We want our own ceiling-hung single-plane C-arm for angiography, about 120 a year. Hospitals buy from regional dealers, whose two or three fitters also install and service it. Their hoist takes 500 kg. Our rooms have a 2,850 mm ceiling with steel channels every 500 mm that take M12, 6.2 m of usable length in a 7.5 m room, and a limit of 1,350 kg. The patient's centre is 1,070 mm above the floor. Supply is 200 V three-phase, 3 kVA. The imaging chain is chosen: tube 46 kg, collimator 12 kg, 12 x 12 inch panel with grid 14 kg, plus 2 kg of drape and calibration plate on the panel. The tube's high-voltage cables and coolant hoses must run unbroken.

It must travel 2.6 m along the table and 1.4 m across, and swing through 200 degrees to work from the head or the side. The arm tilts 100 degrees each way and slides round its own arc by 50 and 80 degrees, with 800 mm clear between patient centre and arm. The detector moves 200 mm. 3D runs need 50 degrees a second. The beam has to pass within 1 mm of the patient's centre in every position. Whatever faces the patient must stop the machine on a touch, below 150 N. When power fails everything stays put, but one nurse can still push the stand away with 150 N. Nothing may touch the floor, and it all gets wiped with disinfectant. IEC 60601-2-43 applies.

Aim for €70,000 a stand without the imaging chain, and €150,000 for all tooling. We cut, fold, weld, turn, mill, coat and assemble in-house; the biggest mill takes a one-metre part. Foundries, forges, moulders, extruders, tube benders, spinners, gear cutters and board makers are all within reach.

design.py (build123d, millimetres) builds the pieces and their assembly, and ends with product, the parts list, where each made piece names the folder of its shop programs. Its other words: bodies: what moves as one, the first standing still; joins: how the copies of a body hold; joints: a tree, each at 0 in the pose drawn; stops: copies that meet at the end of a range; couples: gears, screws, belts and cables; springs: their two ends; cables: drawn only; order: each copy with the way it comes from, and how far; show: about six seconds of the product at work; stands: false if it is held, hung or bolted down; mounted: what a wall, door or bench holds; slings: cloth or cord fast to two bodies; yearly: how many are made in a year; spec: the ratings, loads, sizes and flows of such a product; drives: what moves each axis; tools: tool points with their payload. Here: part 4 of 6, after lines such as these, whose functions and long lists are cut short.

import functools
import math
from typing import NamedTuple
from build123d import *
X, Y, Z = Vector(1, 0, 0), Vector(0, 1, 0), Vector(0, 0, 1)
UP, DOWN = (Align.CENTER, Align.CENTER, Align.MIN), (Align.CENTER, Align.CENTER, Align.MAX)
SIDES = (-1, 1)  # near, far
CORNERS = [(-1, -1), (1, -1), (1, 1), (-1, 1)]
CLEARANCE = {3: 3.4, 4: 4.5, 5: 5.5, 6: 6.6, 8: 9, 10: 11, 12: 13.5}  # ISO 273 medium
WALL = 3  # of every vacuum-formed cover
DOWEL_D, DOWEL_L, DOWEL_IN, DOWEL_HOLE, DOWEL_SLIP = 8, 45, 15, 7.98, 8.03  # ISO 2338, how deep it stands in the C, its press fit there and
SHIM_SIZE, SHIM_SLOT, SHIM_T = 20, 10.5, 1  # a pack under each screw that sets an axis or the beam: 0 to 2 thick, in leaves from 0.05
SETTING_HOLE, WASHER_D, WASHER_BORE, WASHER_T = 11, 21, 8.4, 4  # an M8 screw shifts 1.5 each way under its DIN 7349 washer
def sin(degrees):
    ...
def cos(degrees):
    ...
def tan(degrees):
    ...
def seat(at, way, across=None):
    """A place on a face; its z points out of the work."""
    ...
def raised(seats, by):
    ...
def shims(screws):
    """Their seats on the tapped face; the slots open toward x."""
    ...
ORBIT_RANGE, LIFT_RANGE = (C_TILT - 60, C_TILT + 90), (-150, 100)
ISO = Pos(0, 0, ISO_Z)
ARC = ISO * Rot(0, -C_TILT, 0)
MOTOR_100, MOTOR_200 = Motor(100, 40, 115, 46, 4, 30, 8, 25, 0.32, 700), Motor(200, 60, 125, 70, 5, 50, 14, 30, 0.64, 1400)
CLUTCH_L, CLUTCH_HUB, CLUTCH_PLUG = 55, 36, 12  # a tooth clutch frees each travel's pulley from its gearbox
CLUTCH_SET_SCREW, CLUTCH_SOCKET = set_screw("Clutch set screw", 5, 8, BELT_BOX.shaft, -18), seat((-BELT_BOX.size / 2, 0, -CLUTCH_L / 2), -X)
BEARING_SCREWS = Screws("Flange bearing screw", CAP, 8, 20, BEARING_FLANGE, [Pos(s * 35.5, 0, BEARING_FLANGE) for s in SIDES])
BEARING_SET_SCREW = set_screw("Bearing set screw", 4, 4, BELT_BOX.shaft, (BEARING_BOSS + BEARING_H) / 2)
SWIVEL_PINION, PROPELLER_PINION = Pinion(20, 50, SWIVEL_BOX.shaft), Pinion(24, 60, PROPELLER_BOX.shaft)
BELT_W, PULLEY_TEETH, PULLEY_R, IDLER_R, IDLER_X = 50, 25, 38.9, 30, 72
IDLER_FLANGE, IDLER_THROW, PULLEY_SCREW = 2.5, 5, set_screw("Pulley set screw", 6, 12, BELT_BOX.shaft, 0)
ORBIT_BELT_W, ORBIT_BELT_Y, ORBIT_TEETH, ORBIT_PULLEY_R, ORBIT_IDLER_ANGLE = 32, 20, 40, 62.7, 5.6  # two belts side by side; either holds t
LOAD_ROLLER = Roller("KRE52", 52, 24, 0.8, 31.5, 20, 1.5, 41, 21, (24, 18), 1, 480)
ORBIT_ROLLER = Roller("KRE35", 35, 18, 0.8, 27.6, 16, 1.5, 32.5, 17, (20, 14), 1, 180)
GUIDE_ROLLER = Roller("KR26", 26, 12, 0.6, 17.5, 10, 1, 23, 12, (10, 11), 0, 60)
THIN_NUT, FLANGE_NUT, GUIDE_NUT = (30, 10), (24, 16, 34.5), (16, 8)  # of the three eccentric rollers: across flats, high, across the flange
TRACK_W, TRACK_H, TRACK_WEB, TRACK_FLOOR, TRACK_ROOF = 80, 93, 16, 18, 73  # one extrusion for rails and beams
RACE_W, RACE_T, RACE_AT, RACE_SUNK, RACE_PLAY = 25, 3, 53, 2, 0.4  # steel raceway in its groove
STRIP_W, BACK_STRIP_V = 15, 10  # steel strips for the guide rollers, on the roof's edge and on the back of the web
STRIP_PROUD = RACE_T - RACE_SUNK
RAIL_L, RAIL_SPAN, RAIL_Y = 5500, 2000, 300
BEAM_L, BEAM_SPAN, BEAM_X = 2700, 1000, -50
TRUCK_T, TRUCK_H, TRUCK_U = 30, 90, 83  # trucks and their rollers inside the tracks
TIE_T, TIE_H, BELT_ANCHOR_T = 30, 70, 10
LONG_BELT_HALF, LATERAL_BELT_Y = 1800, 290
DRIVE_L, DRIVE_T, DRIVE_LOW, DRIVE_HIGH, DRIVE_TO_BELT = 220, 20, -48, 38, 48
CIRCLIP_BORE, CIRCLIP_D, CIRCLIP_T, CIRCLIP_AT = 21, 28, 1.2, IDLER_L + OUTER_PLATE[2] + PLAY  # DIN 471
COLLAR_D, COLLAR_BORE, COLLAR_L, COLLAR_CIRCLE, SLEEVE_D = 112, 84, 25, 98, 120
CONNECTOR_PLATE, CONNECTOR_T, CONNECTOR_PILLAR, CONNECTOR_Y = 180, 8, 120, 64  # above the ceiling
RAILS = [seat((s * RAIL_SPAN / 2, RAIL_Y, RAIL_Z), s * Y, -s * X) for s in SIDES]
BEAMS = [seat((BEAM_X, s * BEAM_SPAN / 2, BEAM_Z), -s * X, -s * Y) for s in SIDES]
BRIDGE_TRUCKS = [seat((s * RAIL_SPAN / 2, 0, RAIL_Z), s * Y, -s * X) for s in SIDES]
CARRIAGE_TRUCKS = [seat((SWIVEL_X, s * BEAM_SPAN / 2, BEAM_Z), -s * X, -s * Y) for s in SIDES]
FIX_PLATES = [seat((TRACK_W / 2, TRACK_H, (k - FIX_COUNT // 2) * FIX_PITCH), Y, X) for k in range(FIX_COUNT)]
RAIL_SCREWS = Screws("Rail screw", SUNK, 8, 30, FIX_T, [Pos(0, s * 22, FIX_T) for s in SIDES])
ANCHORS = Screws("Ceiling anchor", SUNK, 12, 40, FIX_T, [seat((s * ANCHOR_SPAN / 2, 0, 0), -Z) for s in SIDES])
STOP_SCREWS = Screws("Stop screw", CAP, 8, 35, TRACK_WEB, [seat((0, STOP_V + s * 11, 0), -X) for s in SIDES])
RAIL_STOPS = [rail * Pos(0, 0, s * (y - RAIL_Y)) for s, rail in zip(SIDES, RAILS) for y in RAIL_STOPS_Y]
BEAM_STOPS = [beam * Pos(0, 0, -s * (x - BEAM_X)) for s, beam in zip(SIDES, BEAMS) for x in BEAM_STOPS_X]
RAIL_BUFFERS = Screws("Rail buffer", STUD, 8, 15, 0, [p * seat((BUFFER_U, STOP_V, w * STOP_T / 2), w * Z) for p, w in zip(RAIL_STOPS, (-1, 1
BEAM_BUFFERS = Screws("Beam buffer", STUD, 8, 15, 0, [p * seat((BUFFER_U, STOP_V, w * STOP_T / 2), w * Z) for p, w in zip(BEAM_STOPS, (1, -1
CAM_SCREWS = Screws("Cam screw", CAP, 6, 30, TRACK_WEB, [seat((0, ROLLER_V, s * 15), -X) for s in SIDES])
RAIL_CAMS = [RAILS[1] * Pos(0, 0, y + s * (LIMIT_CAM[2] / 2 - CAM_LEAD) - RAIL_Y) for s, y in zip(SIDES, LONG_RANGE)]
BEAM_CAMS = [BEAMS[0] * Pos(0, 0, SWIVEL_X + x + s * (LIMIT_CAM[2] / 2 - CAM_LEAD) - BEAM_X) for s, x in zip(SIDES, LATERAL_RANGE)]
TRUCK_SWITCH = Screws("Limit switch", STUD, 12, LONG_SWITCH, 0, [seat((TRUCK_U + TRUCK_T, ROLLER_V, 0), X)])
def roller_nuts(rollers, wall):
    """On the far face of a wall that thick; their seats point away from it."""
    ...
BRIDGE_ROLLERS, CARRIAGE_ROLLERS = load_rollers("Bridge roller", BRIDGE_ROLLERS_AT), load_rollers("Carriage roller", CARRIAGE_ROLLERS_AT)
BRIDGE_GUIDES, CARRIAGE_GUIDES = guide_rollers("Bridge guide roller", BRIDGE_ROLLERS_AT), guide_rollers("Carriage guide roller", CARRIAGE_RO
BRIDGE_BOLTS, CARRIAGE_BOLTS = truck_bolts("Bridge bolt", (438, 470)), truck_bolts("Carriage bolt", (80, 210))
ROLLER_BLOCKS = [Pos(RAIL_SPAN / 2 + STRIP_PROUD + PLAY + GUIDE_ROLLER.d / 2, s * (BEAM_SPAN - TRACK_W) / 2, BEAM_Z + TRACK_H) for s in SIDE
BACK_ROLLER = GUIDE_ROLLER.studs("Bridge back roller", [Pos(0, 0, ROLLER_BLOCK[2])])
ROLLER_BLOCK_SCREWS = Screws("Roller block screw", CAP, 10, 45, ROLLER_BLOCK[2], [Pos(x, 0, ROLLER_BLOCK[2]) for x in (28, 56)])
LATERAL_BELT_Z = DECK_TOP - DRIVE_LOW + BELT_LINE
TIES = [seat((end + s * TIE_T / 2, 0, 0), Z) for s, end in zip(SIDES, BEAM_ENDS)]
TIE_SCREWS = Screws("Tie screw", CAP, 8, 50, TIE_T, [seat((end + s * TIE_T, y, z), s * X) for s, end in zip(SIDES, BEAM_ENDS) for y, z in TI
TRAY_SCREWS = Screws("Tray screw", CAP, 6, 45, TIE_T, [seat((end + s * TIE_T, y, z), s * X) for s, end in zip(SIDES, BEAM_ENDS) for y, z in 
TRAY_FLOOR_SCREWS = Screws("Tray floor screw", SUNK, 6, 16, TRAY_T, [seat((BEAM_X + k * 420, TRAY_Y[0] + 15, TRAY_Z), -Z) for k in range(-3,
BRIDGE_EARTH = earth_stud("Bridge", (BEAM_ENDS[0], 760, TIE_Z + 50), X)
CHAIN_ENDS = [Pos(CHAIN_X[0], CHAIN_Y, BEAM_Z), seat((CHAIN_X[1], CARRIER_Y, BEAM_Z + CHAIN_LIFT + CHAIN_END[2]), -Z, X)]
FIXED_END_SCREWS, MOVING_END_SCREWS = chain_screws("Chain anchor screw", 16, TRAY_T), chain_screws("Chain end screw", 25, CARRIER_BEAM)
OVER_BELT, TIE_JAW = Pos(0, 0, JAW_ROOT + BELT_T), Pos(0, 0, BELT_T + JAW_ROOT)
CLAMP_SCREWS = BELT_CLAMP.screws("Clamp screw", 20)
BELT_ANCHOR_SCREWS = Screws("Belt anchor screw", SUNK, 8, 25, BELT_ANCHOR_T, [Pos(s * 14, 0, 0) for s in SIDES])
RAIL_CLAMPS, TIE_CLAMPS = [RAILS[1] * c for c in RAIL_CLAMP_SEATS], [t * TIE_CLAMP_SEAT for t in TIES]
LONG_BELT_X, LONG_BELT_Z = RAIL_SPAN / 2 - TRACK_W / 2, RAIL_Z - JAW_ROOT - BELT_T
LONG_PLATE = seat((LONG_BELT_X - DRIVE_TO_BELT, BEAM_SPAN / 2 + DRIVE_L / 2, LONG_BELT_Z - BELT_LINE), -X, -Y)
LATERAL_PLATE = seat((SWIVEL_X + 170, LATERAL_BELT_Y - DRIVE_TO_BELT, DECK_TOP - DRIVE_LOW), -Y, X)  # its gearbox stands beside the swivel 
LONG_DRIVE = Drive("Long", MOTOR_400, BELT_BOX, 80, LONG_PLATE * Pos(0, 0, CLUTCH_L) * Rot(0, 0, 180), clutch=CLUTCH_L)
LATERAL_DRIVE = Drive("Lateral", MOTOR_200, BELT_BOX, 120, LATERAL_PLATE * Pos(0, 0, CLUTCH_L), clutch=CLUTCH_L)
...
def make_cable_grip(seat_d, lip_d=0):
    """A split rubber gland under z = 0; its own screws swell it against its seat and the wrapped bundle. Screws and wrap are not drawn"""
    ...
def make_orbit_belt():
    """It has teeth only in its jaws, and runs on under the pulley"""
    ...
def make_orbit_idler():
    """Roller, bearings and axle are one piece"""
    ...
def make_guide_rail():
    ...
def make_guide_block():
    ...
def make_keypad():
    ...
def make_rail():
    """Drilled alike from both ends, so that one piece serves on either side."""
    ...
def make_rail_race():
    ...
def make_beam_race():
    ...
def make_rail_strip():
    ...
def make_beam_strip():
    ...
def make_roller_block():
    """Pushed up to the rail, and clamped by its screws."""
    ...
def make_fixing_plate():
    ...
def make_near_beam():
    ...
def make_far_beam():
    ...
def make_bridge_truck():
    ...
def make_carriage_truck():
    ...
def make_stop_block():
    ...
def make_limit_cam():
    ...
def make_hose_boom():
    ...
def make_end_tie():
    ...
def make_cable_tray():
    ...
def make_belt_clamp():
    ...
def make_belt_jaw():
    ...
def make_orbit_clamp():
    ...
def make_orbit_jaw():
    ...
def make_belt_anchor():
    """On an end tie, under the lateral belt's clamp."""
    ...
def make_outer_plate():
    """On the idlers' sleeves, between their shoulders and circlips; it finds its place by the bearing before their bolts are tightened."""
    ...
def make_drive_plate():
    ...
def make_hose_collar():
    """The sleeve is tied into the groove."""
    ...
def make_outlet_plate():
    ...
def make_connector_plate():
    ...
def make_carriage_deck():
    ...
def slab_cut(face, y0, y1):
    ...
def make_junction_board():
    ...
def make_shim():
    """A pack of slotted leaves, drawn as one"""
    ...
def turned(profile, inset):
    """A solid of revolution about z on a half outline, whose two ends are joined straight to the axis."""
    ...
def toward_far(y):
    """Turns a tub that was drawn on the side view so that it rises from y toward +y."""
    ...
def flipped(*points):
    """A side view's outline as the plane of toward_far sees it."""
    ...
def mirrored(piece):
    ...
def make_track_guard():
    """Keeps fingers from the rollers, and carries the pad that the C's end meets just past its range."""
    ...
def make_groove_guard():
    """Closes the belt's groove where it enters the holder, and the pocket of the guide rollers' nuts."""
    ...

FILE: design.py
def make_saddle():
    (x, z), r = CROSS_AT, SADDLE_R
    profile = outline((x, z - r), (x + 60, z - r - 8, 20), (-1012, z - r - 8, 6), (-1004, z - 8, 8), (x + r * cos(50), z + r * sin(50)), Via(x - r, z))
    with BuildPart() as part:
        slab(profile, 0, SADDLE_T)
        bore([seat((x, 0, z + SADDLE_PLAY / 2), Y)], CROSS_D + SADDLE_PLAY, 0, SADDLE_T)
        bore([seat((a, 0, b), Y) for a, b in SADDLE_HOLES], SADDLE_SCREWS.m, 0, SADDLE_T)
        bore([Pos(x, SADDLE_T / 2, z)], 6, 0, r + 1)
    return part.part


def make_cross_tube():
    with BuildPart() as part:
        Cylinder(CROSS_D / 2, CROSS_L, rotation=(90, 0, 0))
        Cylinder(CROSS_D / 2 - CROSS_WALL, CROSS_L, rotation=(90, 0, 0), mode=Mode.SUBTRACT)
        bore([Pos(0, DROP_Y, 0)], DROP_D, 0, -CROSS_D)
    return part.part


# ================================================================ The C


def swept(section):
    """Sweeps a section (radius, y) from the C's tube end to its top."""
    revolve(Plane(origin=(0, 0, 0), x_dir=on_arc(1, C_TUBE_END), z_dir=on_arc(1, C_TUBE_END).cross(Y)) * section, Axis.Y, C_TOP_END - C_TUBE_END)


def c_section(stock=0):
    """Outline and void of the extrusion, as radius and y, with stock on the inner face and the raceways' seats."""
    web, lip, wall, face, seam = C_WEB_Y - C_WEB_T, C_LIP + stock, GROOVE_WALL - stock, C_IN - stock, C_SEAM + stock
    outer = [(C_IN + BAND_DEPTH, BAND_HALF), (face, BAND_HALF + 4 * (BAND_DEPTH + stock)), (face, C_SEAM_Y - seam), (C_IN + C_SEAM, C_SEAM_Y), (face, C_SEAM_Y + seam),
             (face, C_HALF - 2 - stock), (C_IN + 2, C_HALF), (C_IN + lip, C_HALF), (C_IN + lip, C_WEB_Y),
             (C_OUT - lip, C_WEB_Y), (C_OUT - lip, C_HALF), (C_OUT - 2, C_HALF), (C_OUT, C_HALF - 2), (C_OUT, wall), (GROOVE_R, wall)]
    void = [(C_IN + C_SKIN, 56), (C_IN + C_BOSS_T, 66), (C_IN + C_BOSS_T, web - 3), (C_IN + C_BOSS_T + 3, web), (C_OUT - 17, web), (C_OUT - 14, web - 3),
            (C_OUT - 14, GROOVE_WALL + 12), (GROOVE_R - C_SKIN, GROOVE_WALL + 7)]
    return both_sides(outer), both_sides(void)


def make_c_beam():
    outer, void = c_section()
    with BuildPart() as part:
        swept(outline(*outer) - outline(*void))
        for screws in (CRADLE_BOLTS, GUSSET_BOLTS):
            tapped(screws, through=C_BOSS_T + 1)
        tapped(ORBIT_CLAMP_SCREWS, through=C_SKIN + 1)
        tapped(C_EARTH, through=C_SKIN + 1)
        tapped(WEDGE_SCREWS)
        tapped(END_PLATE_SCREWS)
        dowel_holes(CRADLE_DOWELS + GUSSET_DOWELS, DOWEL_HOLE)
        spots(C_MARKS)
        bore([seat(on_arc(C_IN, a), on_arc(-1, a)) for a in C_CABLE_HOLES], C_CABLE_HOLE_D, 1, -C_SKIN - 2)
    return part.part


def make_arc_race(r):
    with BuildPart() as part:
        swept(outline(*[(r + a * RACE_T / 2, b * C_RACE_W / 2) for a, b in CORNERS]))
    return part.part


def make_inner_race():
    return make_arc_race(C_RACES[0])


def make_outer_race():
    return make_arc_race(C_RACES[1])


def make_guide_race():
    with BuildPart() as part:
        swept(outline(*[(r, s * RACE_T / 2) for r, s in ((GROOVE_R, -1), (C_OUT, -1), (C_OUT, 1), (GROOVE_R, 1))]))
    return part.part


def make_flank_strip():
    inner, outer = C_RACES[0] + RACE_T / 2 + 0.5, C_RACES[1] - RACE_T / 2 - 0.5
    with BuildPart() as part:
        swept(outline((inner, 0), (outer, 0), (outer, FLANK_T), (inner, FLANK_T)))
    return part.part


def wedge_section():
    inner, outer = arc_xz(C_IN, C_TOP_END), arc_xz(C_OUT, C_TOP_END)
    return [inner, *[(C_END_X, z + (C_END_X - x) / tan(C_TOP_END)) for x, z in (inner, outer)], outer]


def make_end_wedge():
    """Closes the C's top end, and meets the track guards."""
    with BuildPart() as part:
        slab(outline(*wedge_section()), -C_HALF, C_HALF)
        clearance(WEDGE_SCREWS, sunk=50)
    return part.part


END_PLATE = seat((0, 0, 0), -along_arc(C_TUBE_END), on_arc(1, C_TUBE_END))


def make_end_plate():
    """Closes the C's tube end, meets the track guards and carries the hood's tail."""
    with BuildPart() as part:
        extrude(outline(*both_sides([(END_PLATE_IN, END_PLATE_HALF, 5), (960, END_PLATE_HALF, 20), (C_OUT + 2, 88, 5)])), amount=END_PLATE_T)
        clearance(local(END_PLATE_SCREWS, END_PLATE))
        tapped(local(TAIL_SCREWS, END_PLATE))
    return part.part


def cradle_outline(stock=0):
    (nose, tail), r = CRADLE_ENDS, C_IN + stock
    return outline(arc_xz(r, nose), Via(0, -r), arc_xz(r, tail), (*arc_xz(CRADLE_R, tail), 5), Via(*arc_xz(CRADLE_R, -105)), (*arc_xz(CRADLE_R, -102), 8), (TUBE_BANDS[1] + 32, CRADLE_TOP, 8),
                   (-math.sqrt(CRADLE_R**2 - CRADLE_TOP**2), CRADLE_TOP, 40), Via(*arc_xz(CRADLE_R, -60)), (*arc_xz(CRADLE_R, nose), 5))


def make_cradle():
    """One side of the tube's cradle; both are drilled alike, right through."""
    with BuildPart() as part:
        slab(cradle_outline(), CRADLE_Y, CRADLE_Y + CRADLE_T)
        clearance(one_side(CRADLE_BOLTS, 1), past=0.5)
        dowel_holes(CRADLE_DOWELS, DOWEL_SLIP)
        setting_holes(one_side(TUBE_SCREWS, 1))
        for screws in (one_side(HOOD_PILLARS, 1), SKIRT_PILLARS.at(OTHER_SIDE.inverse()), BRACKET_SCREWS):
            tapped(screws, through=CRADLE_T)
    return part.part


def make_hose_bracket():
    with BuildPart() as part:
        with BuildSketch(side_view(BRACKET_Y)):
            with Locations(PORT_AT):
                Circle(BRACKET_R)
            feet = [(place.position.X, place.position.Z) for place in BRACKET_SCREWS.seats]
            add(Face(outline(PORT_AT, *feet).outer_wire().offset_2d(BRACKET_FOOT_R)))
        extrude(amount=BRACKET_T)
        bore([ELBOW], ELBOW_D + ELBOW_PLAY, 0, -BRACKET_T)
        clearance(BRACKET_SCREWS)
    return part.part


def make_hose_elbow():
    with BuildPart() as part:
        with BuildLine(Plane.XZ) as path:
            FilletPolyline((0, -BRACKET_T), (0, ELBOW_R), (ELBOW_R + ELBOW_RUN, ELBOW_R), radius=ELBOW_R)
        with BuildSketch(Plane.XY.offset(-BRACKET_T)):
            Circle(ELBOW_D / 2)
            Circle(ELBOW_D / 2 - ELBOW_WALL, mode=Mode.SUBTRACT)
        sweep(path=path.line)
    return part.part


def faired(corners, inset, place):
    """One smooth curve along a line with rounded corners, moved to its right by inset."""
    line = Wire([e for e in outline(*corners).edges() if (e.center() - (Vector(corners[0]) + Vector(corners[-1])) / 2).length > 1e-3])
    stations = [k / 60 for k in range(61)]
    if (line @ 0 - Vector(corners[0])).length > 1e-3:
        stations, inset = stations[::-1], -inset
    return place * Edge.make_spline([line @ t + (line % t).cross(Z) * inset for t in stations], parameters=list(range(61)))


def closed(*curves):
    """Open curves that run the same way, joined at both ends."""
    first, last = curves[0], curves[-1]
    return Wire([*curves, Edge.make_line(first @ 0, last @ 0), Edge.make_line(first @ 1, last @ 1)])

@functools.cache
def hood_flanks(inset):
    """The hood's plan with its draft, drawn on past nose and tail."""
    plan = [(-700, HOOD_NOSE_HALF), *HOOD_PLAN, (420, HOOD_TAIL_HALF)]
    far = [faired(plan, inset + (z - HOOD_LOW) * tan(HOOD_DRAFT), Plane.XY.offset(z)) for z in (HOOD_LOW - 10, -540)]
    return Solid.make_loft([closed(curve, curve.mirror(Plane.XZ)) for curve in far], ruled=True)


@functools.cache
def hood_body(inset):
    sections = []
    for y in (-250, 0, 250):
        top = faired(HOOD_TOP, inset + HOOD_CROWN * (y / 250) ** 2, side_view(y))
        corner = Vector(HOOD_TOP[0][0], y, HOOD_TOP[-1][1] - 20)
        sections.append(Wire([top, Edge.make_line(top @ 1, corner), Edge.make_line(corner, top @ 0)]))
    with BuildPart() as part:
        add(Solid.make_loft(sections))
        add(hood_flanks(inset), mode=Mode.INTERSECT)
        block((HOOD_NOSE_X - 25, 400), (-300, 0), (HOOD_LOW - 8, -500), Mode.INTERSECT)
        fillet(part.edges().filter_by(lambda e: e.center().Z > -800 and e.center().Y < -100 and e.bounding_box().size.X > 500), HOOD_EDGE - inset)
        mirror(about=Plane.XZ)
    return part.part


def hood_form(inset, relief=0):
    """The tool's boss is turned smaller by relief, because the sheet bridges the corner at its foot."""
    return hood_body(inset) + turned([(r - relief, *rest) for r, *rest in HOOD_BOSS], inset)


def on_outline(edge, face):
    """Whether an edge, seen from the side, lies on the face's outline."""
    return all(face.outer_wire().distance_to((p.X, p.Z, 0)) < 0.01 for p in edge.positions((0.2, 0.5, 0.8)))


def hood_trim():
    """What is cut from the hood's skirts: the C's inner face, the belly pans' seam and the C's end."""
    nose, tail = -math.degrees(math.acos(-(HOOD_NOSE_X - 15) / HOOD_RIM)), C_TUBE_END
    end = [on_arc(r, tail) - along_arc(tail) * 2.5 for r in (HOOD_RIM, C_OUT + 20)]
    return outline(arc_xz(HOOD_RIM, nose), Via(*arc_xz(HOOD_RIM, -60)), (*arc_xz(HOOD_RIM, -69), 12), *HOOD_CUT, (end[0].X, end[0].Z, 10), (end[1].X, end[1].Z), (HOOD_NOSE_X - 15, end[1].Z))


def hood_slot():
    """In the far skirt, for the hose's elbow."""
    (x, z), r = PORT_AT, ELBOW_D / 2 + PORT_GAP
    return outline((x - r, -C_IN), (x + r, -C_IN), (x + r, z), Via(x, z + r), (x - r, z))


def make_tube_hood():
    with BuildPart() as part:
        formed(hood_form, (HOOD_NOSE_X, 400), (-300, 0), (HOOD_LOW, -500))
        slab_cut(hood_trim(), -300, 300)
        mirror(about=Plane.XZ)
        bore([Pos(0, 0, -560)], HOOD_HOLE, 0, -60)
        slab_cut(hood_slot(), BRACKET_Y, 300)
        for screws in (HOOD_SCREWS, SKIRT_SCREWS, TAIL_SCREWS):
            clearance(screws, past=1)
    return part.part


@functools.cache
def belly_form(inset):
    """Under the hood's bulge: a cone about the orbit's axis, and a lip that is bonded inside the hood."""
    r0 = BELLY_R - inset * math.hypot(1, BELLY_SLOPE)
    cone = outline((0, BELLY_Y - 10), (r0 + 10 * BELLY_SLOPE, BELLY_Y - 10), (r0 - 200 * BELLY_SLOPE, BELLY_Y + 200), (0, BELLY_Y + 200))
    with BuildPart() as part:
        revolve(cone, Axis.Y)
        block((BELLY_X[0] - 25, BELLY_X[1] + 25), (0, 400), (-1000, BELLY_TOP + 25), Mode.INTERSECT)
        add(hood_flanks(WALL + 0.15 + inset), mode=Mode.INTERSECT)
        rim = part.edges().filter_by(lambda e: all(p.Y > BELLY_Y and abs(math.hypot(p.X, p.Z) - r0 + (p.Y - BELLY_Y) * BELLY_SLOPE) < 0.01 for p in e.positions((0.1, 0.5, 0.9))) and e.bounding_box().size.X > 1)
        fillet(rim, 6 - inset)
    return part.part


@functools.cache
def make_far_belly_pan():
    with BuildPart() as part:
        formed(belly_form, BELLY_X, (BELLY_Y, 300), (-1000, BELLY_TOP))
    return part.part


def make_near_belly_pan():
    return mirrored(make_far_belly_pan())


@functools.cache
def cap_form(inset):
    return turned([(CAP_R[0] + 15 * tan(CAP_SLOPE), CAP_Z[0] - 15), (*CAP_KNEE, 150), (CAP_R[1] + 4, CAP_Z[1], 16)], inset)


def make_collimator_cap():
    with BuildPart() as part:
        formed(cap_form, (-250, 250), (-250, 250), (CAP_Z[0], CAP_Z[1] + 1))
        bore([Pos(0, 0, CAP_Z[1])], CAP_WINDOW, 1, -10)
        clearance(CAP_SCREWS, past=1)
    return part.part


def make_guard_ring():
    """Stands on four pillars round the collimator, and carries the cap's posts and switches."""
    with BuildPart() as part:
        with BuildSketch(Plane.XY.offset(GUARD_RING_Z)):
            RectangleRounded(2 * GUARD_RING_HALF, 2 * GUARD_RING_HALF, 20)
            RectangleRounded(2 * COLLIMATOR_HALF + 4, 2 * COLLIMATOR_HALF + 4, 22, mode=Mode.SUBTRACT)
        extrude(amount=GUARD_PLATE_T)
        clearance(GUARD_RING_SCREWS)
        for screws in (CAP_SWITCHES, CAP_POST_SCREWS):
            tapped(screws, through=GUARD_PLATE_T)
    return part.part


def make_guard_post():
    """The frame's countersink sits on its cone, and its stem ends the sway."""
    inner, foot, stem = POST_BORE / 2, POST_FOOT_D / 2, POST_D / 2
    with BuildPart() as part:
        revolve(Plane.XZ * outline((inner, 0), (foot, 0), (foot, POST_KNEE), (stem, POST_KNEE + foot - stem), (stem, POST_H), (inner, POST_H)), Axis.Z)
    return part.part


def make_spring_cup():
    with BuildPart() as part:
        rod([Pos()], CUP_D, CUP_TOP - CUP_T, CUP_TOP)
        stub(Pos(), CUP_SPIGOT[0], CUP_TOP - CUP_T, POST_H)
        bore([Pos()], POST_BORE, POST_H, CUP_TOP)
    return part.part


def cone_seats(posts):
    """In a guard's frame: a countersink for the post, and behind it a recess for the spring."""
    bore(posts, FRAME_HOLE, FRAME_GAP, FRAME_GAP + GUARD_PLATE_T)
    bore(posts, SPRING_RECESS[0], SPRING_Z, FRAME_GAP + GUARD_PLATE_T)
    with Locations(*raised(posts, FRAME_GAP)):
        Cone(FRAME_CONE_D / 2, FRAME_HOLE / 2, (FRAME_CONE_D - FRAME_HOLE) / 2, align=UP, mode=Mode.SUBTRACT)


def make_cap_frame():
    with BuildPart() as part:
        with BuildSketch(Plane.XY.offset(CAP_FRAME_Z)):
            Circle(CAP_FRAME_R)
            RectangleRounded(2 * CAP_FRAME_IN, 2 * CAP_FRAME_IN, 20, rotation=45, mode=Mode.SUBTRACT)
        extrude(amount=GUARD_PLATE_T)
        cone_seats(CAP_POSTS)
        clearance(LUG_SCREWS)
    return part.part


def make_guard_spring():
    with BuildPart() as part:
        Cylinder(SPRING_D / 2, SPRING_FITTED, align=UP)
        Hole(SPRING_D / 2 - SPRING_WIRE)
    return part.part


def wall_x(screws, z):
    """The inside of a cover's wall, under the last of these screws that lies on +x."""
    wall = Plane([s for s in screws.seats if s.position.X > 1][-1]).offset(-screws.grip)
    return wall.origin.X - (z - wall.origin.Z) * wall.z_dir.Z / wall.z_dir.X


def mount_section(screws, inner, low):
    """A bar between a frame and its guard, bevelled to the guard's wall; x and z."""
    return [(inner, low), (wall_x(screws, low), low), (wall_x(screws, low + MOUNT_H), low + MOUNT_H), (inner, low + MOUNT_H)]


def lug_section():
    return mount_section(CAP_SCREWS, LUG_IN, CAP_FRAME_Z - MOUNT_H)


def make_cap_lug():
    with BuildPart() as part:
        slab(outline(*lug_section()), -MOUNT_H / 2, MOUNT_H / 2)
        tapped(CAP_SCREWS)
        tapped(LUG_SCREWS, through=MOUNT_H)
    return part.part


def make_beam_window():
    with BuildPart() as part:
        Cylinder(CAP_WINDOW / 2 + 14, WINDOW_T, align=DOWN)
    return part.part


# ================================================================ Detector lift


def gusset_outline(stock=0):
    """Open toward the lift plate, so that a driver reaches the upper bolt."""
    r, x = C_IN + stock, LIFT_X - SHIM_T
    return outline(arc_xz(r, 47), Via(*arc_xz(r, 60)), (x, math.sqrt(r**2 - x**2)), (x, 834), (*arc_xz(CRADLE_R, 72.6), 10), Via(*arc_xz(CRADLE_R, 67)), (*arc_xz(CRADLE_R, 61), 8),
                   (LIFT_X - 30, 622, 30), (x, 612), (x, LIFT_Z[0] + 1), (LIFT_X - 30, 583, 30), (*arc_xz(CRADLE_R, 55.5), 10), Via(*arc_xz(CRADLE_R, 51)), (*arc_xz(CRADLE_R, 47), 5))


def make_gusset():
    with BuildPart() as part:
        slab(gusset_outline(), CRADLE_Y, CRADLE_Y + CRADLE_T)
        bore(GUSSET_FIXTURE, FIXTURE_D, 0, -CRADLE_T)
        clearance(one_side(GUSSET_BOLTS, 1), past=0.5)
        dowel_holes(GUSSET_DOWELS, DOWEL_SLIP)
        tapped(one_side(LIFT_SCREWS, 1))
        tapped(one_side(HOUSING_PILLARS, 1), through=CRADLE_T)
    return part.part


def make_lift_plate():
    with BuildPart() as part:
        with BuildSketch(Plane.YZ.offset(LIFT_X)):
            with Locations((0, sum(LIFT_Z) / 2)):
                RectangleRounded(2 * LIFT_HALF, LIFT_Z[1] - LIFT_Z[0], 10)
        extrude(amount=LIFT_T)
        setting_holes(LIFT_SCREWS)
        clearance(BLOCK_SCREWS.at(*BLOCKS))
        clearance(NUT_BLOCK_SCREWS)
        for screws in (LIFT_SWITCHES, LIFT_GLANDS, BLIND_CASE_SCREWS):
            tapped(screws, through=LIFT_T)
    return part.part


def make_nut_block():
    with BuildPart() as part:
        block((LIFT_X + LIFT_T, SCREW_X + 24), (-NUT_BLOCK_HALF, NUT_BLOCK_HALF), NUT_BLOCK_Z)
        pilot_bore(Pos(SCREW_X, 0, NUT_BLOCK_Z[1]), NUT_D, NUT_BLOCK_Z[1] - NUT_BLOCK_Z[0])
        tapped(NUT_SCREWS)
        tapped(NUT_BLOCK_SCREWS)
    return part.part


def make_slide_plate():
    """The ends of its slot are the lift's hard stops."""
    low, high = NUT_BLOCK_Z[0] - LIFT_RANGE[1], NUT_BLOCK_Z[1] - LIFT_RANGE[0]
    with BuildPart() as part:
        with BuildSketch(Plane.YZ.offset(SLIDE_X)):
            add(outline((-SLIDE_HALF, BASE_TOP), (SLIDE_HALF, BASE_TOP), (SLIDE_HALF, SLIDE_TOP, 10), (-SLIDE_HALF, SLIDE_TOP, 10)))
            with Locations((0, (low + high) / 2)):
                RectangleRounded(2 * SLOT_HALF, high - low, SLOT_HALF - NUT_BLOCK_HALF, mode=Mode.SUBTRACT)
        extrude(amount=SLIDE_T)
        tapped(GUIDE_SCREWS.at(*GUIDES), through=SLIDE_T)
        tapped(BRAKE_BLOCK_SCREWS, through=SLIDE_T)
        clearance(BRACE_SCREWS)
        tapped(BASE_SCREWS._replace(seats=BASE_SCREWS.seats[::3]))
    return part.part


def make_slide_brace():
    back = SLIDE_X + SLIDE_T
    profile = outline((back, BASE_TOP), (BRACE_FRONT, BASE_TOP), (BRACE_FRONT, BASE_TOP + 30, 10), (back + 95, BRACE_TOP, 10), (back, BRACE_TOP))
    with BuildPart() as part:
        slab(profile, BRACE_Y, BRACE_Y + BRACE_T)
        tapped(one_side(BRACE_SCREWS, 1))
        tapped(BASE_SCREWS._replace(seats=BASE_SCREWS.seats[4:]))
        for studs in (COWL_PILLARS, LIFT_CLIPS):
            tapped(one_side(studs, 1), through=BRACE_T)
    return part.part


def make_brake_block():
    width, height = BRAKE_BLOCK
    with BuildPart() as part:
        block((SLIDE_X + SLIDE_T, SLIDE_X + SLIDE_T + BRAKE_BLOCK_SCREWS.grip), (-width / 2, width / 2), (SCREW_Z[1], SCREW_Z[1] + height))
        bore([BRAKE], SCREW_D + 2, 0, -height)
        tapped(BRAKE_SCREWS.at(BRAKE))
        clearance(BRAKE_BLOCK_SCREWS)
    return part.part


def panel_openings(depth):
    """For the leads and the two hoses, down from the base's top."""
    bore([Pos(*PANEL_HOLE_AT, BASE_TOP)], PANEL_HOLE_D, 0, -depth)
    bore([Pos(*at, BASE_TOP) for at in PANEL_NIPPLES], PANEL_NIPPLE_D + 2, 0, -depth)


def make_slide_base():
    with BuildPart() as part:
        with BuildSketch(Plane.XY.offset(BASE_Z)):
            add(outline(*both_sides([(BASE_BACK, BASE_HALF, 3), (BASE_FRONT, BASE_HALF, 20)])))
            with Locations((LIFT_MOTOR.position.X, 0)):
                RectangleRounded(MOTOR_100.frame + 2 * BELT_TAKE_UP + 2, MOTOR_100.frame + 2, 3, mode=Mode.SUBTRACT)
        extrude(amount=BASE_T)
        pilot_bore(SUPPORT, SUPPORT_PILOT, BASE_T)
        panel_openings(BASE_T)
        clearance(BASE_SCREWS)
        clearance(PANEL_SCREWS)
        for screws in (SUPPORT_SCREWS.at(SUPPORT), SHELL_SCREWS, MOTOR_PLATE_SCREWS.at(LIFT_MOTOR), BOARD_PILLARS.at(SLIDE_BOARD), SLIDE_EARTH):
            tapped(screws, through=BASE_T)
        tapped(BLIND_BAR_SCREWS)
    return part.part


def make_motor_plate():
    length, width, thickness = MOTOR_PLATE
    slot = CLEARANCE[MOTOR_PLATE_SCREWS.m]
    with BuildPart() as part:
        with BuildSketch():
            RectangleRounded(length, width, 5)
            Circle(MOTOR_100.pilot / 2 + 0.1, mode=Mode.SUBTRACT)
            with Locations(*[(s.position.X, s.position.Y) for s in MOTOR_PLATE_SCREWS.seats]):
                SlotCenterToCenter(2 * BELT_TAKE_UP, slot, mode=Mode.SUBTRACT)
        extrude(amount=-thickness)
        tapped(LIFT_MOTOR_SCREWS, through=thickness)
    return part.part


@functools.cache
def housing_form(inset):
    plan = flipped((*HOUSING_UNDER[0], 22), *HOUSING_UNDER[1:-1], (*HOUSING_UNDER[-1], 22), (HOUSING_UNDER[-1][0], 920, 22), (HOUSING_UNDER[0][0], 920, 22))
    return toward_far(0) * tub(plan, HOUSING_HALF, 3, 10, inset)


def housing_trim():
    return outline(arc_xz(HOOD_RIM, 42), Via(*arc_xz(HOOD_RIM, 60)), arc_xz(HOOD_RIM, 78), (arc_xz(HOOD_RIM, 78)[0], 950), (arc_xz(HOOD_RIM, 42)[0], 950))


@functools.cache
def make_far_lift_housing():
    with BuildPart() as part:
        formed(housing_form, HOUSING_X, (SEAM, 200), (500, 885))
        slab_cut(housing_trim(), 0, 200)
        clearance(one_side(HOUSING_SCREWS, 1))
    return part.part


def make_near_lift_housing():
    return mirrored(make_far_lift_housing())


@functools.cache
def cowl_form(inset):
    side = shrunk(outline(*COWL_SIDE, (COWL_BACK - 20, BASE_Z - 30)), inset)
    plan = [(x, HOUSING_HALF - inset - (x - COWL_BACK) * tan(COWL_DRAFT)) for x in (COWL_BACK - 10, 200)]
    with BuildPart() as part:
        slab(side, -200, 200)
        extrude(outline(*both_sides(plan)), amount=1000, mode=Mode.INTERSECT)
        fillet(part.edges().filter_by(lambda e: abs(e.center().Y) > 100 and e.center().X > COWL_BACK and e.center().Z > BASE_Z and on_outline(e, side)), COWL_EDGE - inset)
    return part.part


def make_slide_cowl():
    with BuildPart() as part:
        formed(cowl_form, (COWL_BACK, 200), (-200, 200), (BASE_Z + SEAM, 1000))
        clearance(COWL_SCREWS, past=1)
    return part.part


def head_plan(step=0):
    return outline(*[(a * (HEAD_HALF - step), b * (HEAD_HALF - step), HEAD_CORNER - step) for a, b in CORNERS])


@functools.cache
def back_shell_form(inset):
    return Pos(0, 0, HEAD_SEAM + HEAD_GAP) * tub(head_plan(SHELL_STEP), BASE_Z - HEAD_SEAM - HEAD_GAP, SHELL_DRAFT, SHELL_EDGE, inset)


def shell_seams():
    """Their floor, and their middle lines as x and the two ends in z."""
    rim = HEAD_SEAM + HEAD_GAP
    return SHELL_SEAM_L * tan(SHELL_DRAFT) + 0.4 - SHELL_HALF, [(s * SHELL_SEAM_X, rim - SHELL_SEAM, rim + SHELL_SEAM_L) for s in SIDES]


def make_back_shell():
    floor, seams = shell_seams()
    with BuildPart() as part:
        formed(back_shell_form, (-250, 250), (-250, 250), (HEAD_SEAM + HEAD_GAP, BASE_Z + 1))
        bore([LIFT_MOTOR], MOTOR_OPENING_D, 0, -10)
        panel_openings(BASE_T + 10)
        bore([SUPPORT], SUPPORT_PILOT + 4, 0, -BASE_T - 10)
        bore(PANEL_SCREWS.seats, SPACER_D + 2, 0, -BASE_T - 10)  # the panel's spacers bear on the steel base
        bore(KEYPADS, KEYPAD_HOLE_D, 1, -WALL - 1)
        with BuildSketch(side_view(floor)):
            for x, low, high in seams:
                with Locations((x, (low + high) / 2)):
                    SlotCenterToCenter(high - low, SHELL_SEAM, rotation=90)
        extrude(amount=WALL, mode=Mode.SUBTRACT)
        clearance(SHELL_SCREWS)
    return part.part


@functools.cache
def bezel_form(inset):
    return seat((0, 0, HEAD_SEAM), -Z, X) * tub(head_plan(), HEAD_SEAM - HEAD_FACE, BEZEL_DRAFT, BEZEL_EDGE, inset)


def bezel_window():
    return outline(*[(a * ACTIVE_HALF, b * ACTIVE_HALF, 6) for a, b in CORNERS])


def grid_slot():
    """The grid's tab lies at its upper edge, so that the bezel can give way."""
    high, low = GRID_Z + GRID_T / 2 + 1, GRID_Z + GRID_T / 2 - TAB_T - GUARD_TRAVEL - 1
    return outline(*[(a * (GRID_HALF + 8), (low, high)[b > 0], 6) for a, b in CORNERS])


def make_bezel():
    with BuildPart() as part:
        formed(bezel_form, (-250, 250), (-250, 250), (HEAD_FACE - 1, HEAD_SEAM))
        extrude(Plane.XY.offset(HEAD_FACE - 1) * bezel_window(), amount=10, mode=Mode.SUBTRACT)
        slab_cut(grid_slot(), -250, -PANEL_HALF)
        clearance(BEZEL_SCREWS, past=1)
    return part.part


def make_guard_bar():
    length, width = GUARD_BAR
    with BuildPart() as part:
        block((-length / 2, length / 2), (PANEL_SCREW_Y - width / 2, PANEL_SCREW_Y + width / 2), (PANEL_Z[1], PANEL_Z[1] + GUARD_PLATE_T))
        clearance(PANEL_SCREWS)
        for screws in (BEZEL_SWITCHES, BEZEL_POST_SCREWS):
            tapped(screws, through=GUARD_PLATE_T)
    return part.part


def make_bezel_frame():
    """Two arms and two cross bars, which keep clear of the lift's pulleys and the keypads' leads."""
    (inner, outer), near, far = BEZEL_FRAME_BARS, PANEL_SCREW_Y - BEZEL_FRAME_ARM / 2, PANEL_SCREW_Y + BEZEL_FRAME_ARM / 2
    end = both_sides([(BEZEL_POST_X + 15, far, 10), (BEZEL_FRAME_HALF, PANEL_SCREW_Y + 8, 3), (BEZEL_FRAME_HALF, PANEL_SCREW_Y - 8, 3), (BEZEL_POST_X + 15, near, 10), (outer, near, 10)])
    with BuildPart() as part:
        with BuildSketch(Plane.XY.offset(BEZEL_FRAME_Z)):
            add(outline(*end, *[(-x, -y, r) for x, y, r in end]))
            RectangleRounded(2 * inner, 2 * near, 10, mode=Mode.SUBTRACT)
        extrude(amount=GUARD_PLATE_T)
        cone_seats(BEZEL_POSTS)
        bore(PANEL_SCREWS.seats, SPACER_D + 2 * GUARD_SWAY + 2, 0, -PANEL_SCREWS.grip)
        clearance(BEZEL_RAIL_SCREWS)
    return part.part


def rail_section():
    return mount_section(BEZEL_SCREWS, PANEL_HALF + GUARD_SWAY, BEZEL_RAIL_Z)


def make_bezel_rail():
    with BuildPart() as part:
        slab(outline(*rail_section()), -BEZEL_RAIL_HALF, BEZEL_RAIL_HALF)
        tapped(BEZEL_SCREWS)
        tapped(BEZEL_RAIL_SCREWS, through=MOUNT_H)
    return part.part


def make_detector_window():
    with BuildPart() as part:
        with BuildSketch():
            RectangleRounded(2 * ACTIVE_HALF + 24, 2 * ACTIVE_HALF + 24, 15)
        extrude(amount=WINDOW_T)
    return part.part


# ================================================================ Assembly

DRIVES = [LONG_DRIVE, LATERAL_DRIVE, SWIVEL_DRIVE, PROPELLER_DRIVE, ORBIT_DRIVE]
PINIONS = [d.place * pinion.mesh * Pos(0, 0, -d.box.reach) for d, pinion in ((SWIVEL_DRIVE, SWIVEL_PINION), (PROPELLER_DRIVE, PROPELLER_PINION))]
DRIVE_PLATES = [LONG_PLATE, LATERAL_PLATE]
BEARINGS = [*[plate * OUTER_BEARING for plate in DRIVE_PLATES], ISO * ORBIT_BEARING]
ROOF_STRIP, BACK_STRIP = Pos(TRACK_W - RACE_SUNK, TRACK_H - STRIP_W, 0), Pos(-STRIP_PROUD, BACK_STRIP_V, 0)
BELT_PLANES = [plate * Pos(0, 0, -DRIVE_TO_BELT) for plate in DRIVE_PLATES]
ORBIT_PLANE = ISO * seat((ORBIT_PULLEY_X, 0, 0), Y, Z)
CLUTCHES = [d.place for d in DRIVES if d.clutch]
PULLEYS = [*raised(CLUTCHES, -CLUTCH_L - DRIVE_TO_BELT), ORBIT_PLANE * Rot(0, 0, 180)]
PORTS = [OUTLET, BOOM_PORT, ARM_PORT, FAR_PORT, NEAR_PORT]

FIXINGS = [rail * plate for rail in RAILS for plate in FIX_PLATES]
BOARDS = [DECK_BOARD, ISO * HOLDER_BOARD, ARC * SLIDE_BOARD]
JAWS = RAIL_CLAMPS + [clamp * TIE_JAW * Rot(180, 0, 0) for clamp in TIE_CLAMPS]
POSTS = [ARC * place for place in CAP_POSTS + BEZEL_POSTS]
GUARD_SPRINGS = raised(POSTS, SPRING_Z)
SHIMS = {"Head shim": shims(HEAD_SCREWS.at(SWIVEL)), "Foot shim": shims(FOOT_FRAME_SCREWS), "Tube shim": shims(TUBE_SCREWS.at(ARC)), "Lift shim": shims(LIFT_SCREWS.at(ARC))}
WASHERS = raised(TUBE_SCREWS.at(ARC).seats + LIFT_SCREWS.at(ARC).seats, -WASHER_T)
CIRCLIPS = [plate * place for plate in DRIVE_PLATES for place in raised(IDLERS, CIRCLIP_AT)]
DOWELS = [ARC * place for place in CRADLE_DOWELS + GUSSET_DOWELS]
EARTHS = [BRIDGE_EARTH, CARRIAGE_EARTH, COLUMN_EARTH, HOLDER_EARTH.at(ISO), C_EARTH.at(ARC), SLIDE_EARTH.at(ARC)]

# Every group of screws and studs, in the room
FITTED = {screws.name: screws for screws in [
    RAIL_SCREWS.at(*FIXINGS), ANCHORS.at(*FIXINGS), OUTLET_ANCHORS.at(OUTLET), OUTLET_SCREWS, CAM_SCREWS.at(*RAIL_CAMS, name="Rail cam screw"), RAIL_BUFFERS,
    STOP_SCREWS.at(*RAIL_STOPS, name="Rail stop screw"), CLAMP_SCREWS.at(*RAIL_CLAMPS, name="Rail clamp screw"),
    *[s.at(*BRIDGE_TRUCKS) for s in (BRIDGE_ROLLERS, roller_nuts(BRIDGE_ROLLERS, TRUCK_T), BRIDGE_BOLTS)], TRUCK_SWITCH.at(BRIDGE_TRUCKS[1], name="Long limit switch"),
    BRIDGE_GUIDES.at(BRIDGE_TRUCKS[1]), BACK_ROLLER.at(*ROLLER_BLOCKS), ROLLER_BLOCK_SCREWS.at(*ROLLER_BLOCKS),
    *[s.at(PLATE_TOP) for s in (CONNECTOR_PILLARS, CONNECTOR_PILLAR_SCREWS, CONNECTOR_SCREWS.at(*CONNECTORS), LINE_CLAMP_SCREWS)],
    TRAY_FLOOR_SCREWS, FIXED_END_SCREWS.at(CHAIN_ENDS[0]), MOVING_END_SCREWS.at(CHAIN_ENDS[1]), ARM_SCREWS, CARRIER_SCREWS,
    BELT_ANCHOR_SCREWS.at(*TIE_CLAMPS), BEARING_SCREWS.at(*BEARINGS), BEARING_SET_SCREW.at(*BEARINGS),
    CAM_SCREWS.at(*BEAM_CAMS, name="Beam cam screw"), BEAM_BUFFERS, TIE_SCREWS, TRAY_SCREWS, BOOM_SCREWS, BOOM_COLLAR_SCREWS, STOP_SCREWS.at(*BEAM_STOPS, name="Beam stop screw"),
    *EARTHS, CLAMP_SCREWS.at(*TIE_CLAMPS, name="Tie clamp screw"), DRIVE_END_SCREWS.at(LONG_PLATE), IDLER_BOLTS.at(LONG_PLATE, name="Long idler bolt"),
    *[s.at(*CARRIAGE_TRUCKS) for s in (CARRIAGE_ROLLERS, roller_nuts(CARRIAGE_ROLLERS, TRUCK_T), CARRIAGE_GUIDES, CARRIAGE_BOLTS)], TRUCK_SWITCH.at(CARRIAGE_TRUCKS[0], name="Lateral limit switch"),
    DRIVE_FOOT_SCREWS.at(LATERAL_PLATE), IDLER_BOLTS.at(LATERAL_PLATE, name="Lateral idler bolt"), ARM_COLLAR_SCREWS, PAN_PILLARS, PAN_SCREWS,
    BOARD_PILLARS.at(BOARDS[0], name="Carriage board pillar"), BOARD_SCREWS.at(BOARDS[0], name="Carriage board screw"),
    BOARD_PILLARS.at(BOARDS[1], name="Holder board pillar"), BOARD_SCREWS.at(BOARDS[1], name="Holder board screw"),
    BOARD_PILLARS.at(BOARDS[2], name="Slide board pillar"), BOARD_SCREWS.at(BOARDS[2], name="Slide board screw"),
    *[s.at(d.place) for d in DRIVES for s in (d.motor_screws, d.box_screws, d.set_screw)], PULLEY_SCREW.at(*PULLEYS), CLUTCH_SET_SCREW.at(*CLUTCHES),
    SWIVEL_PINION.set_screw("Pinion set screw").at(PINIONS[0]), PROPELLER_PINION.set_screw("Propeller pinion set screw").at(PINIONS[1]),
    *[s.at(SWIVEL) for s in (SWIVEL_OUTER_BOLTS, SWIVEL_INNER_BOLTS, SWIVEL_SWITCHES, FLANGE_PIN, DECK_PINS, HEAD_SCREWS)], FOOT_FRAME_SCREWS,
    RING_CAM.at(SWIVEL, name="Swivel cam"), ENCODER_SCREWS.at(SWIVEL * ENCODER, name="Swivel encoder screw"), MAGNET.at(SWIVEL, name="Swivel magnet"),
    *[s.at(PROPELLER) for s in (PROPELLER_OUTER_BOLTS, PROPELLER_INNER_BOLTS, PROPELLER_SWITCHES, HOLDER_PINS, FOOT_PINS)],
    RING_CAM.at(PROPELLER, name="Propeller cam"), ENCODER_SCREWS.at(PROPELLER * ENCODER, name="Propeller encoder screw"), MAGNET.at(PROPELLER, name="Propeller magnet"),
    HUB_SCREWS, BUTTON_AT, LOWER_DUCT_SCREWS, UPPER_DUCT_SCREWS, NEAR_COLLAR_SCREWS, FAR_COLLAR_SCREWS, FOOT_PILLARS, FOOT_SCREWS,
    *[s.at(ISO) for s in (CHEEK_BOLTS, ORBIT_ROLLERS, ORBIT_NUTS, ORBIT_GUIDES, ORBIT_GUIDE_NUTS, GUARD_SCREWS.at(*TRACK_GUARDS), GROOVE_SCREWS.at(*GROOVE_GUARDS),
                          AXLE_NUTS, BEARING_BLOCK_SCREWS, SADDLE_SCREWS, CROSS_SET_SCREWS, HOLDER_SCREWS)],
    *[s.at(ARC) for s in (WEDGE_SCREWS, END_PLATE_SCREWS, ORBIT_CLAMP_SCREWS, CRADLE_BOLTS, TUBE_SCREWS, PORT_SCREWS, HOOD_PILLARS, HOOD_SCREWS, SKIRT_PILLARS, SKIRT_SCREWS, TAIL_SCREWS,
                          BRACKET_SCREWS, CAP_SCREWS, GUSSET_BOLTS, LIFT_SCREWS, BLOCK_SCREWS.at(*BLOCKS), NUT_SCREWS, NUT_BLOCK_SCREWS, LIFT_SWITCHES,
                          HOUSING_PILLARS, HOUSING_SCREWS, GUIDE_SCREWS.at(*GUIDES), BRACE_SCREWS, BASE_SCREWS, SUPPORT_SCREWS.at(SUPPORT),
                          LIFT_MOTOR_SCREWS.at(LIFT_MOTOR), COWL_PILLARS, COWL_SCREWS, PANEL_SCREWS, SHELL_SCREWS, BEZEL_SCREWS, LIFT_GLANDS, LIFT_CLIPS,
                          GUARD_PILLARS, GUARD_RING_SCREWS, CAP_SWITCHES, CAP_POST_SCREWS, LUG_SCREWS, BEZEL_SWITCHES, BEZEL_POST_SCREWS, BEZEL_RAIL_SCREWS,
                          BRAKE_SCREWS.at(BRAKE), BRAKE_BLOCK_SCREWS, MOTOR_PLATE_SCREWS.at(LIFT_MOTOR), BLIND_CASE_SCREWS, BLIND_BAR_SCREWS,
                          PULLEY_SET_SCREWS[0].at(SCREW_PULLEY), PULLEY_SET_SCREWS[1].at(MOTOR_PULLEY))],
]}


def fitted(name, piece=None):
    screws = FITTED[name]
    piece = piece or make_screw(screws.kind, screws.m, screws.length)
    return [place * piece for place in screws.seats]


if __name__ == "__main__":
    rail, rail_race, beam_race, fixing_plate, stop_block = make_rail(), make_rail_race(), make_beam_race(), make_fixing_plate(), make_stop_block()
    bridge_truck, carriage_truck, end_tie, belt_clamp = make_bridge_truck(), make_carriage_truck(), make_end_tie(), make_belt_clamp()
    drive_plate, outer_plate, hose_collar, junction_board = make_drive_plate(), make_outer_plate(), make_hose_collar(), make_junction_board()
    inner_race, outer_race, flank_strip, saddle = make_inner_race(), make_outer_race(), make_flank_strip(), make_saddle()
    cradle, gusset, slide_brace = make_cradle(), make_gusset(), make_slide_brace()
    belt_jaw, guide_race, track_guard, groove_guard = make_belt_jaw(), make_guide_race(), make_track_guard(), make_groove_guard()
    load_roller, guide_roller, roller_nut = make_roller(LOAD_ROLLER), make_roller(GUIDE_ROLLER), make_nut(LOAD_ROLLER.m, *THIN_NUT)
    idler, limit_cam, earth, short_switch = make_idler(), make_limit_cam(), make_earth_stud(), make_switch(LIFT_SWITCHES)
    idler_bolt, circlip, clutch, clutch_shaft = make_hexagon_bolt(IDLER_BOLTS), make_circlip(), make_clutch(), make_clutch_shaft()
    collar_grip, tube_grip = make_cable_grip(COLLAR_BORE), make_cable_grip(CROSS_D - 2 * CROSS_WALL, CROSS_D)
    pulley, belt_loop = make_pulley(PULLEY_TEETH, PULLEY_R, BELT_W + 2), make_belt_loop(PULLEY_R, (IDLER_X, IDLER_Y), BELT_W)
    orbit_belt, orbit_loop = make_orbit_belt(), make_belt_loop(ORBIT_PULLEY_R, (ORBIT_IDLERS[1].Z, ORBIT_IDLERS[1].X - ORBIT_PULLEY_X), ORBIT_BELT_W)
    orbit_idler, orbit_jaw, orbit_clamp, orbit_nut = make_orbit_idler(), make_orbit_jaw(), make_orbit_clamp(), make_nut(ORBIT_ROLLER.m, *FLANGE_NUT)
    rail_strip, beam_strip, roller_block, belt_anchor = make_rail_strip(), make_beam_strip(), make_roller_block(), make_belt_anchor()
    bearing, bearing_inner, connector, chain_end = make_flange_bearing(), make_flange_bearing_ring(), make_connector(), make_chain_end()
    ring_cam, stop_pin, track_pad, dowel = make_ring_cam(), make_stop_pin(), make_track_pad(), make_dowel()
    guard_switch, guard_post, guard_spring, spring_cup = make_guard_switch(), make_guard_post(), make_guard_spring(), make_spring_cup()
    shim, washer, rail_sleeve = make_shim(), make_sleeve(WASHER_D, WASHER_BORE, WASHER_T), make_sleeve(RAIL_SLEEVE[0], 4.3, RAIL_SLEEVE[1])
    cap_lug, guard_bar, bezel_rail = make_cap_lug(), make_guard_bar(), make_bezel_rail()

    buffer, limit_switch, encoder, magnet = make_buffer(), make_switch(TRUCK_SWITCH), make_encoder(), make_encoder_magnet()
    guide_rail, guide_block, spacer, keypad = make_guide_rail(), make_guide_block(), make_sleeve(SPACER_D, 6.4, SPACER_L), make_keypad()

    assembly = Compound(children=[
        *[place * rail for place in RAILS],  # Rail
        *[place * rail_race for place in RAILS],  # Rail race
        *[RAILS[1] * place * rail_strip for place in (ROOF_STRIP, BACK_STRIP)],  # Rail strip
        *[place * fixing_plate for place in FIXINGS],  # Fixing plate
        *fitted("Rail screw"),  # Rail screw
        *fitted("Ceiling anchor"),  # Ceiling anchor
        *[place * stop_block for place in RAIL_STOPS + BEAM_STOPS],  # Stop block
        *fitted("Rail stop screw"),  # Rail stop screw
        *fitted("Rail buffer", buffer),  # Rail buffer
        *[place * limit_cam for place in RAIL_CAMS + BEAM_CAMS],  # Limit cam
        *fitted("Rail cam screw"),  # Rail cam screw
        Pos(LONG_BELT_X, RAIL_Y, LONG_BELT_Z) * Rot(0, 0, 90) * make_belt(2 * LONG_BELT_HALF),  # Long belt-1
        *[place * belt_jaw for place in JAWS],  # Belt jaw
        *[place * OVER_BELT * belt_clamp for place in RAIL_CLAMPS + TIE_CLAMPS],  # Belt clamp
        *fitted("Rail clamp screw"),  # Rail clamp screw
        OUTLET * make_outlet_plate(),  # Outlet plate-1
        PLATE_TOP * make_connector_plate(),  # Connector plate-1
        *fitted("Connector pillar", make_pillar(8, CONNECTOR_PILLAR)),  # Connector pillar
        *fitted("Connector pillar screw"),  # Connector pillar screw
        *[PLATE_TOP * place * connector for place in CONNECTORS],  # Connector
        *fitted("Connector screw"),  # Connector screw
        PLATE_TOP * make_line_clamp(),  # Line clamp-1
        *fitted("Line clamp screw"),  # Line clamp screw
        *[place * hose_collar for place in PORTS],  # Hose collar
        *[place * collar_grip for place in raised(PORTS, COLLAR_L - 2)],  # Collar grip
        *fitted("Outlet anchor"),  # Outlet anchor
        *fitted("Outlet collar screw"),  # Outlet collar screw

        BEAMS[0] * make_near_beam(),  # Near beam-1
        BEAMS[1] * make_far_beam(),  # Far beam-1
        *[place * beam_race for place in BEAMS],  # Beam race
        *[place * ROOF_STRIP * beam_strip for place in BEAMS],  # Beam strip
        *[place * bridge_truck for place in BRIDGE_TRUCKS],  # Bridge truck
        *fitted("Bridge roller", load_roller),  # Bridge roller
        *fitted("Bridge roller nut", roller_nut),  # Bridge roller nut
        *fitted("Bridge guide roller", guide_roller),  # Bridge guide roller
        *[place * roller_block for place in ROLLER_BLOCKS],  # Roller block
        *fitted("Bridge back roller", guide_roller),  # Bridge back roller
        *fitted("Roller block screw"),  # Roller block screw
        *fitted("Bridge bolt"),  # Bridge bolt
        *fitted("Long limit switch", limit_switch),  # Long limit switch
        *fitted("Beam stop screw"),  # Beam stop screw
        *fitted("Beam buffer", buffer),  # Beam buffer
        *fitted("Beam cam screw"),  # Beam cam screw
        *[place * end_tie for place in TIES],  # End tie
        *fitted("Tie screw"),  # Tie screw
        *fitted("Bridge earth stud", earth),  # Bridge earth stud
        Pos() * make_cable_tray(),  # Cable tray-1
        *fitted("Tray screw"),  # Tray screw
        Pos() * make_hose_boom(),  # Hose boom-1
        *fitted("Boom screw"),  # Boom screw
        *fitted("Boom collar screw"),  # Boom collar screw
        *fitted("Tray floor screw"),  # Tray floor screw
        *[place * chain_end for place in CHAIN_ENDS],  # Chain end
        *fitted("Chain anchor screw"),  # Chain anchor screw
        *[place * belt_anchor for place in TIE_CLAMPS],  # Belt anchor
        *fitted("Belt anchor screw"),  # Belt anchor screw
        Pos(BEAM_X, LATERAL_BELT_Y, LATERAL_BELT_Z) * make_belt(BEAM_L + TIE_T),  # Lateral belt-1
        *fitted("Tie clamp screw"),  # Tie clamp screw
        *[place * drive_plate for place in DRIVE_PLATES],  # Drive plate
        *[place * outer_plate for place in DRIVE_PLATES],  # Outer plate
        *[place * bearing for place in BEARINGS],  # Flange bearing
        *[place * bearing_inner for place in BEARINGS],  # Flange bearing ring
        *fitted("Flange bearing screw"),  # Flange bearing screw
        *fitted("Bearing set screw"),  # Bearing set screw
        *fitted("Long drive screw"),  # Long drive screw
        *[LONG_PLATE * place * idler for place in IDLERS],  # Long idler
        *fitted("Long idler bolt", idler_bolt),  # Long idler bolt
        *[place * circlip for place in CIRCLIPS],  # Idler circlip
        *[place * clutch for place in CLUTCHES],  # Clutch
        *[place * clutch_shaft for place in CLUTCHES],  # Clutch shaft
        *fitted("Clutch set screw"),  # Clutch set screw
        BELT_PLANES[0] * belt_loop,  # Long belt loop-1
        PULLEYS[0] * pulley,  # Long pulley-1
        LONG_DRIVE.place * make_gearbox(LONG_DRIVE),  # Long gearbox-1
        LONG_DRIVE.place * make_gearbox_input(LONG_DRIVE),  # Long gearbox input-1
        LONG_DRIVE.place * make_gearbox_output(LONG_DRIVE.box),  # Long gearbox output-1
        LONG_DRIVE.place * LONG_DRIVE.motor_seat * make_motor(LONG_DRIVE.motor),  # Long motor-1
        LONG_DRIVE.place * LONG_DRIVE.motor_seat * make_motor_shaft(LONG_DRIVE.motor),  # Long motor shaft-1
        *fitted("Long set screw"),  # Long set screw
        *fitted("Long motor screw"),  # Long motor screw
        *fitted("Long gearbox screw"),  # Long gearbox screw

        Pos() * make_carriage_deck(),  # Carriage deck-1
        *[place * carriage_truck for place in CARRIAGE_TRUCKS],  # Carriage truck
        *fitted("Carriage roller", load_roller),  # Carriage roller
        *fitted("Carriage roller nut", roller_nut),  # Carriage roller nut
        *fitted("Carriage guide roller", guide_roller),  # Carriage guide roller
        *fitted("Carriage bolt"),  # Carriage bolt
        *fitted("Lateral limit switch", limit_switch),  # Lateral limit switch
        *fitted("Lateral drive screw"),  # Lateral drive screw
        *[LATERAL_PLATE * place * idler for place in IDLERS],  # Lateral idler
        *fitted("Lateral idler bolt", idler_bolt),  # Lateral idler bolt
        BELT_PLANES[1] * belt_loop,  # Lateral belt loop-1
        PULLEYS[1] * pulley,  # Lateral pulley-1
        *fitted("Pulley set screw"),  # Pulley set screw
        LATERAL_DRIVE.place * make_gearbox(LATERAL_DRIVE),  # Lateral gearbox-1
        LATERAL_DRIVE.place * make_gearbox_input(LATERAL_DRIVE),  # Lateral gearbox input-1
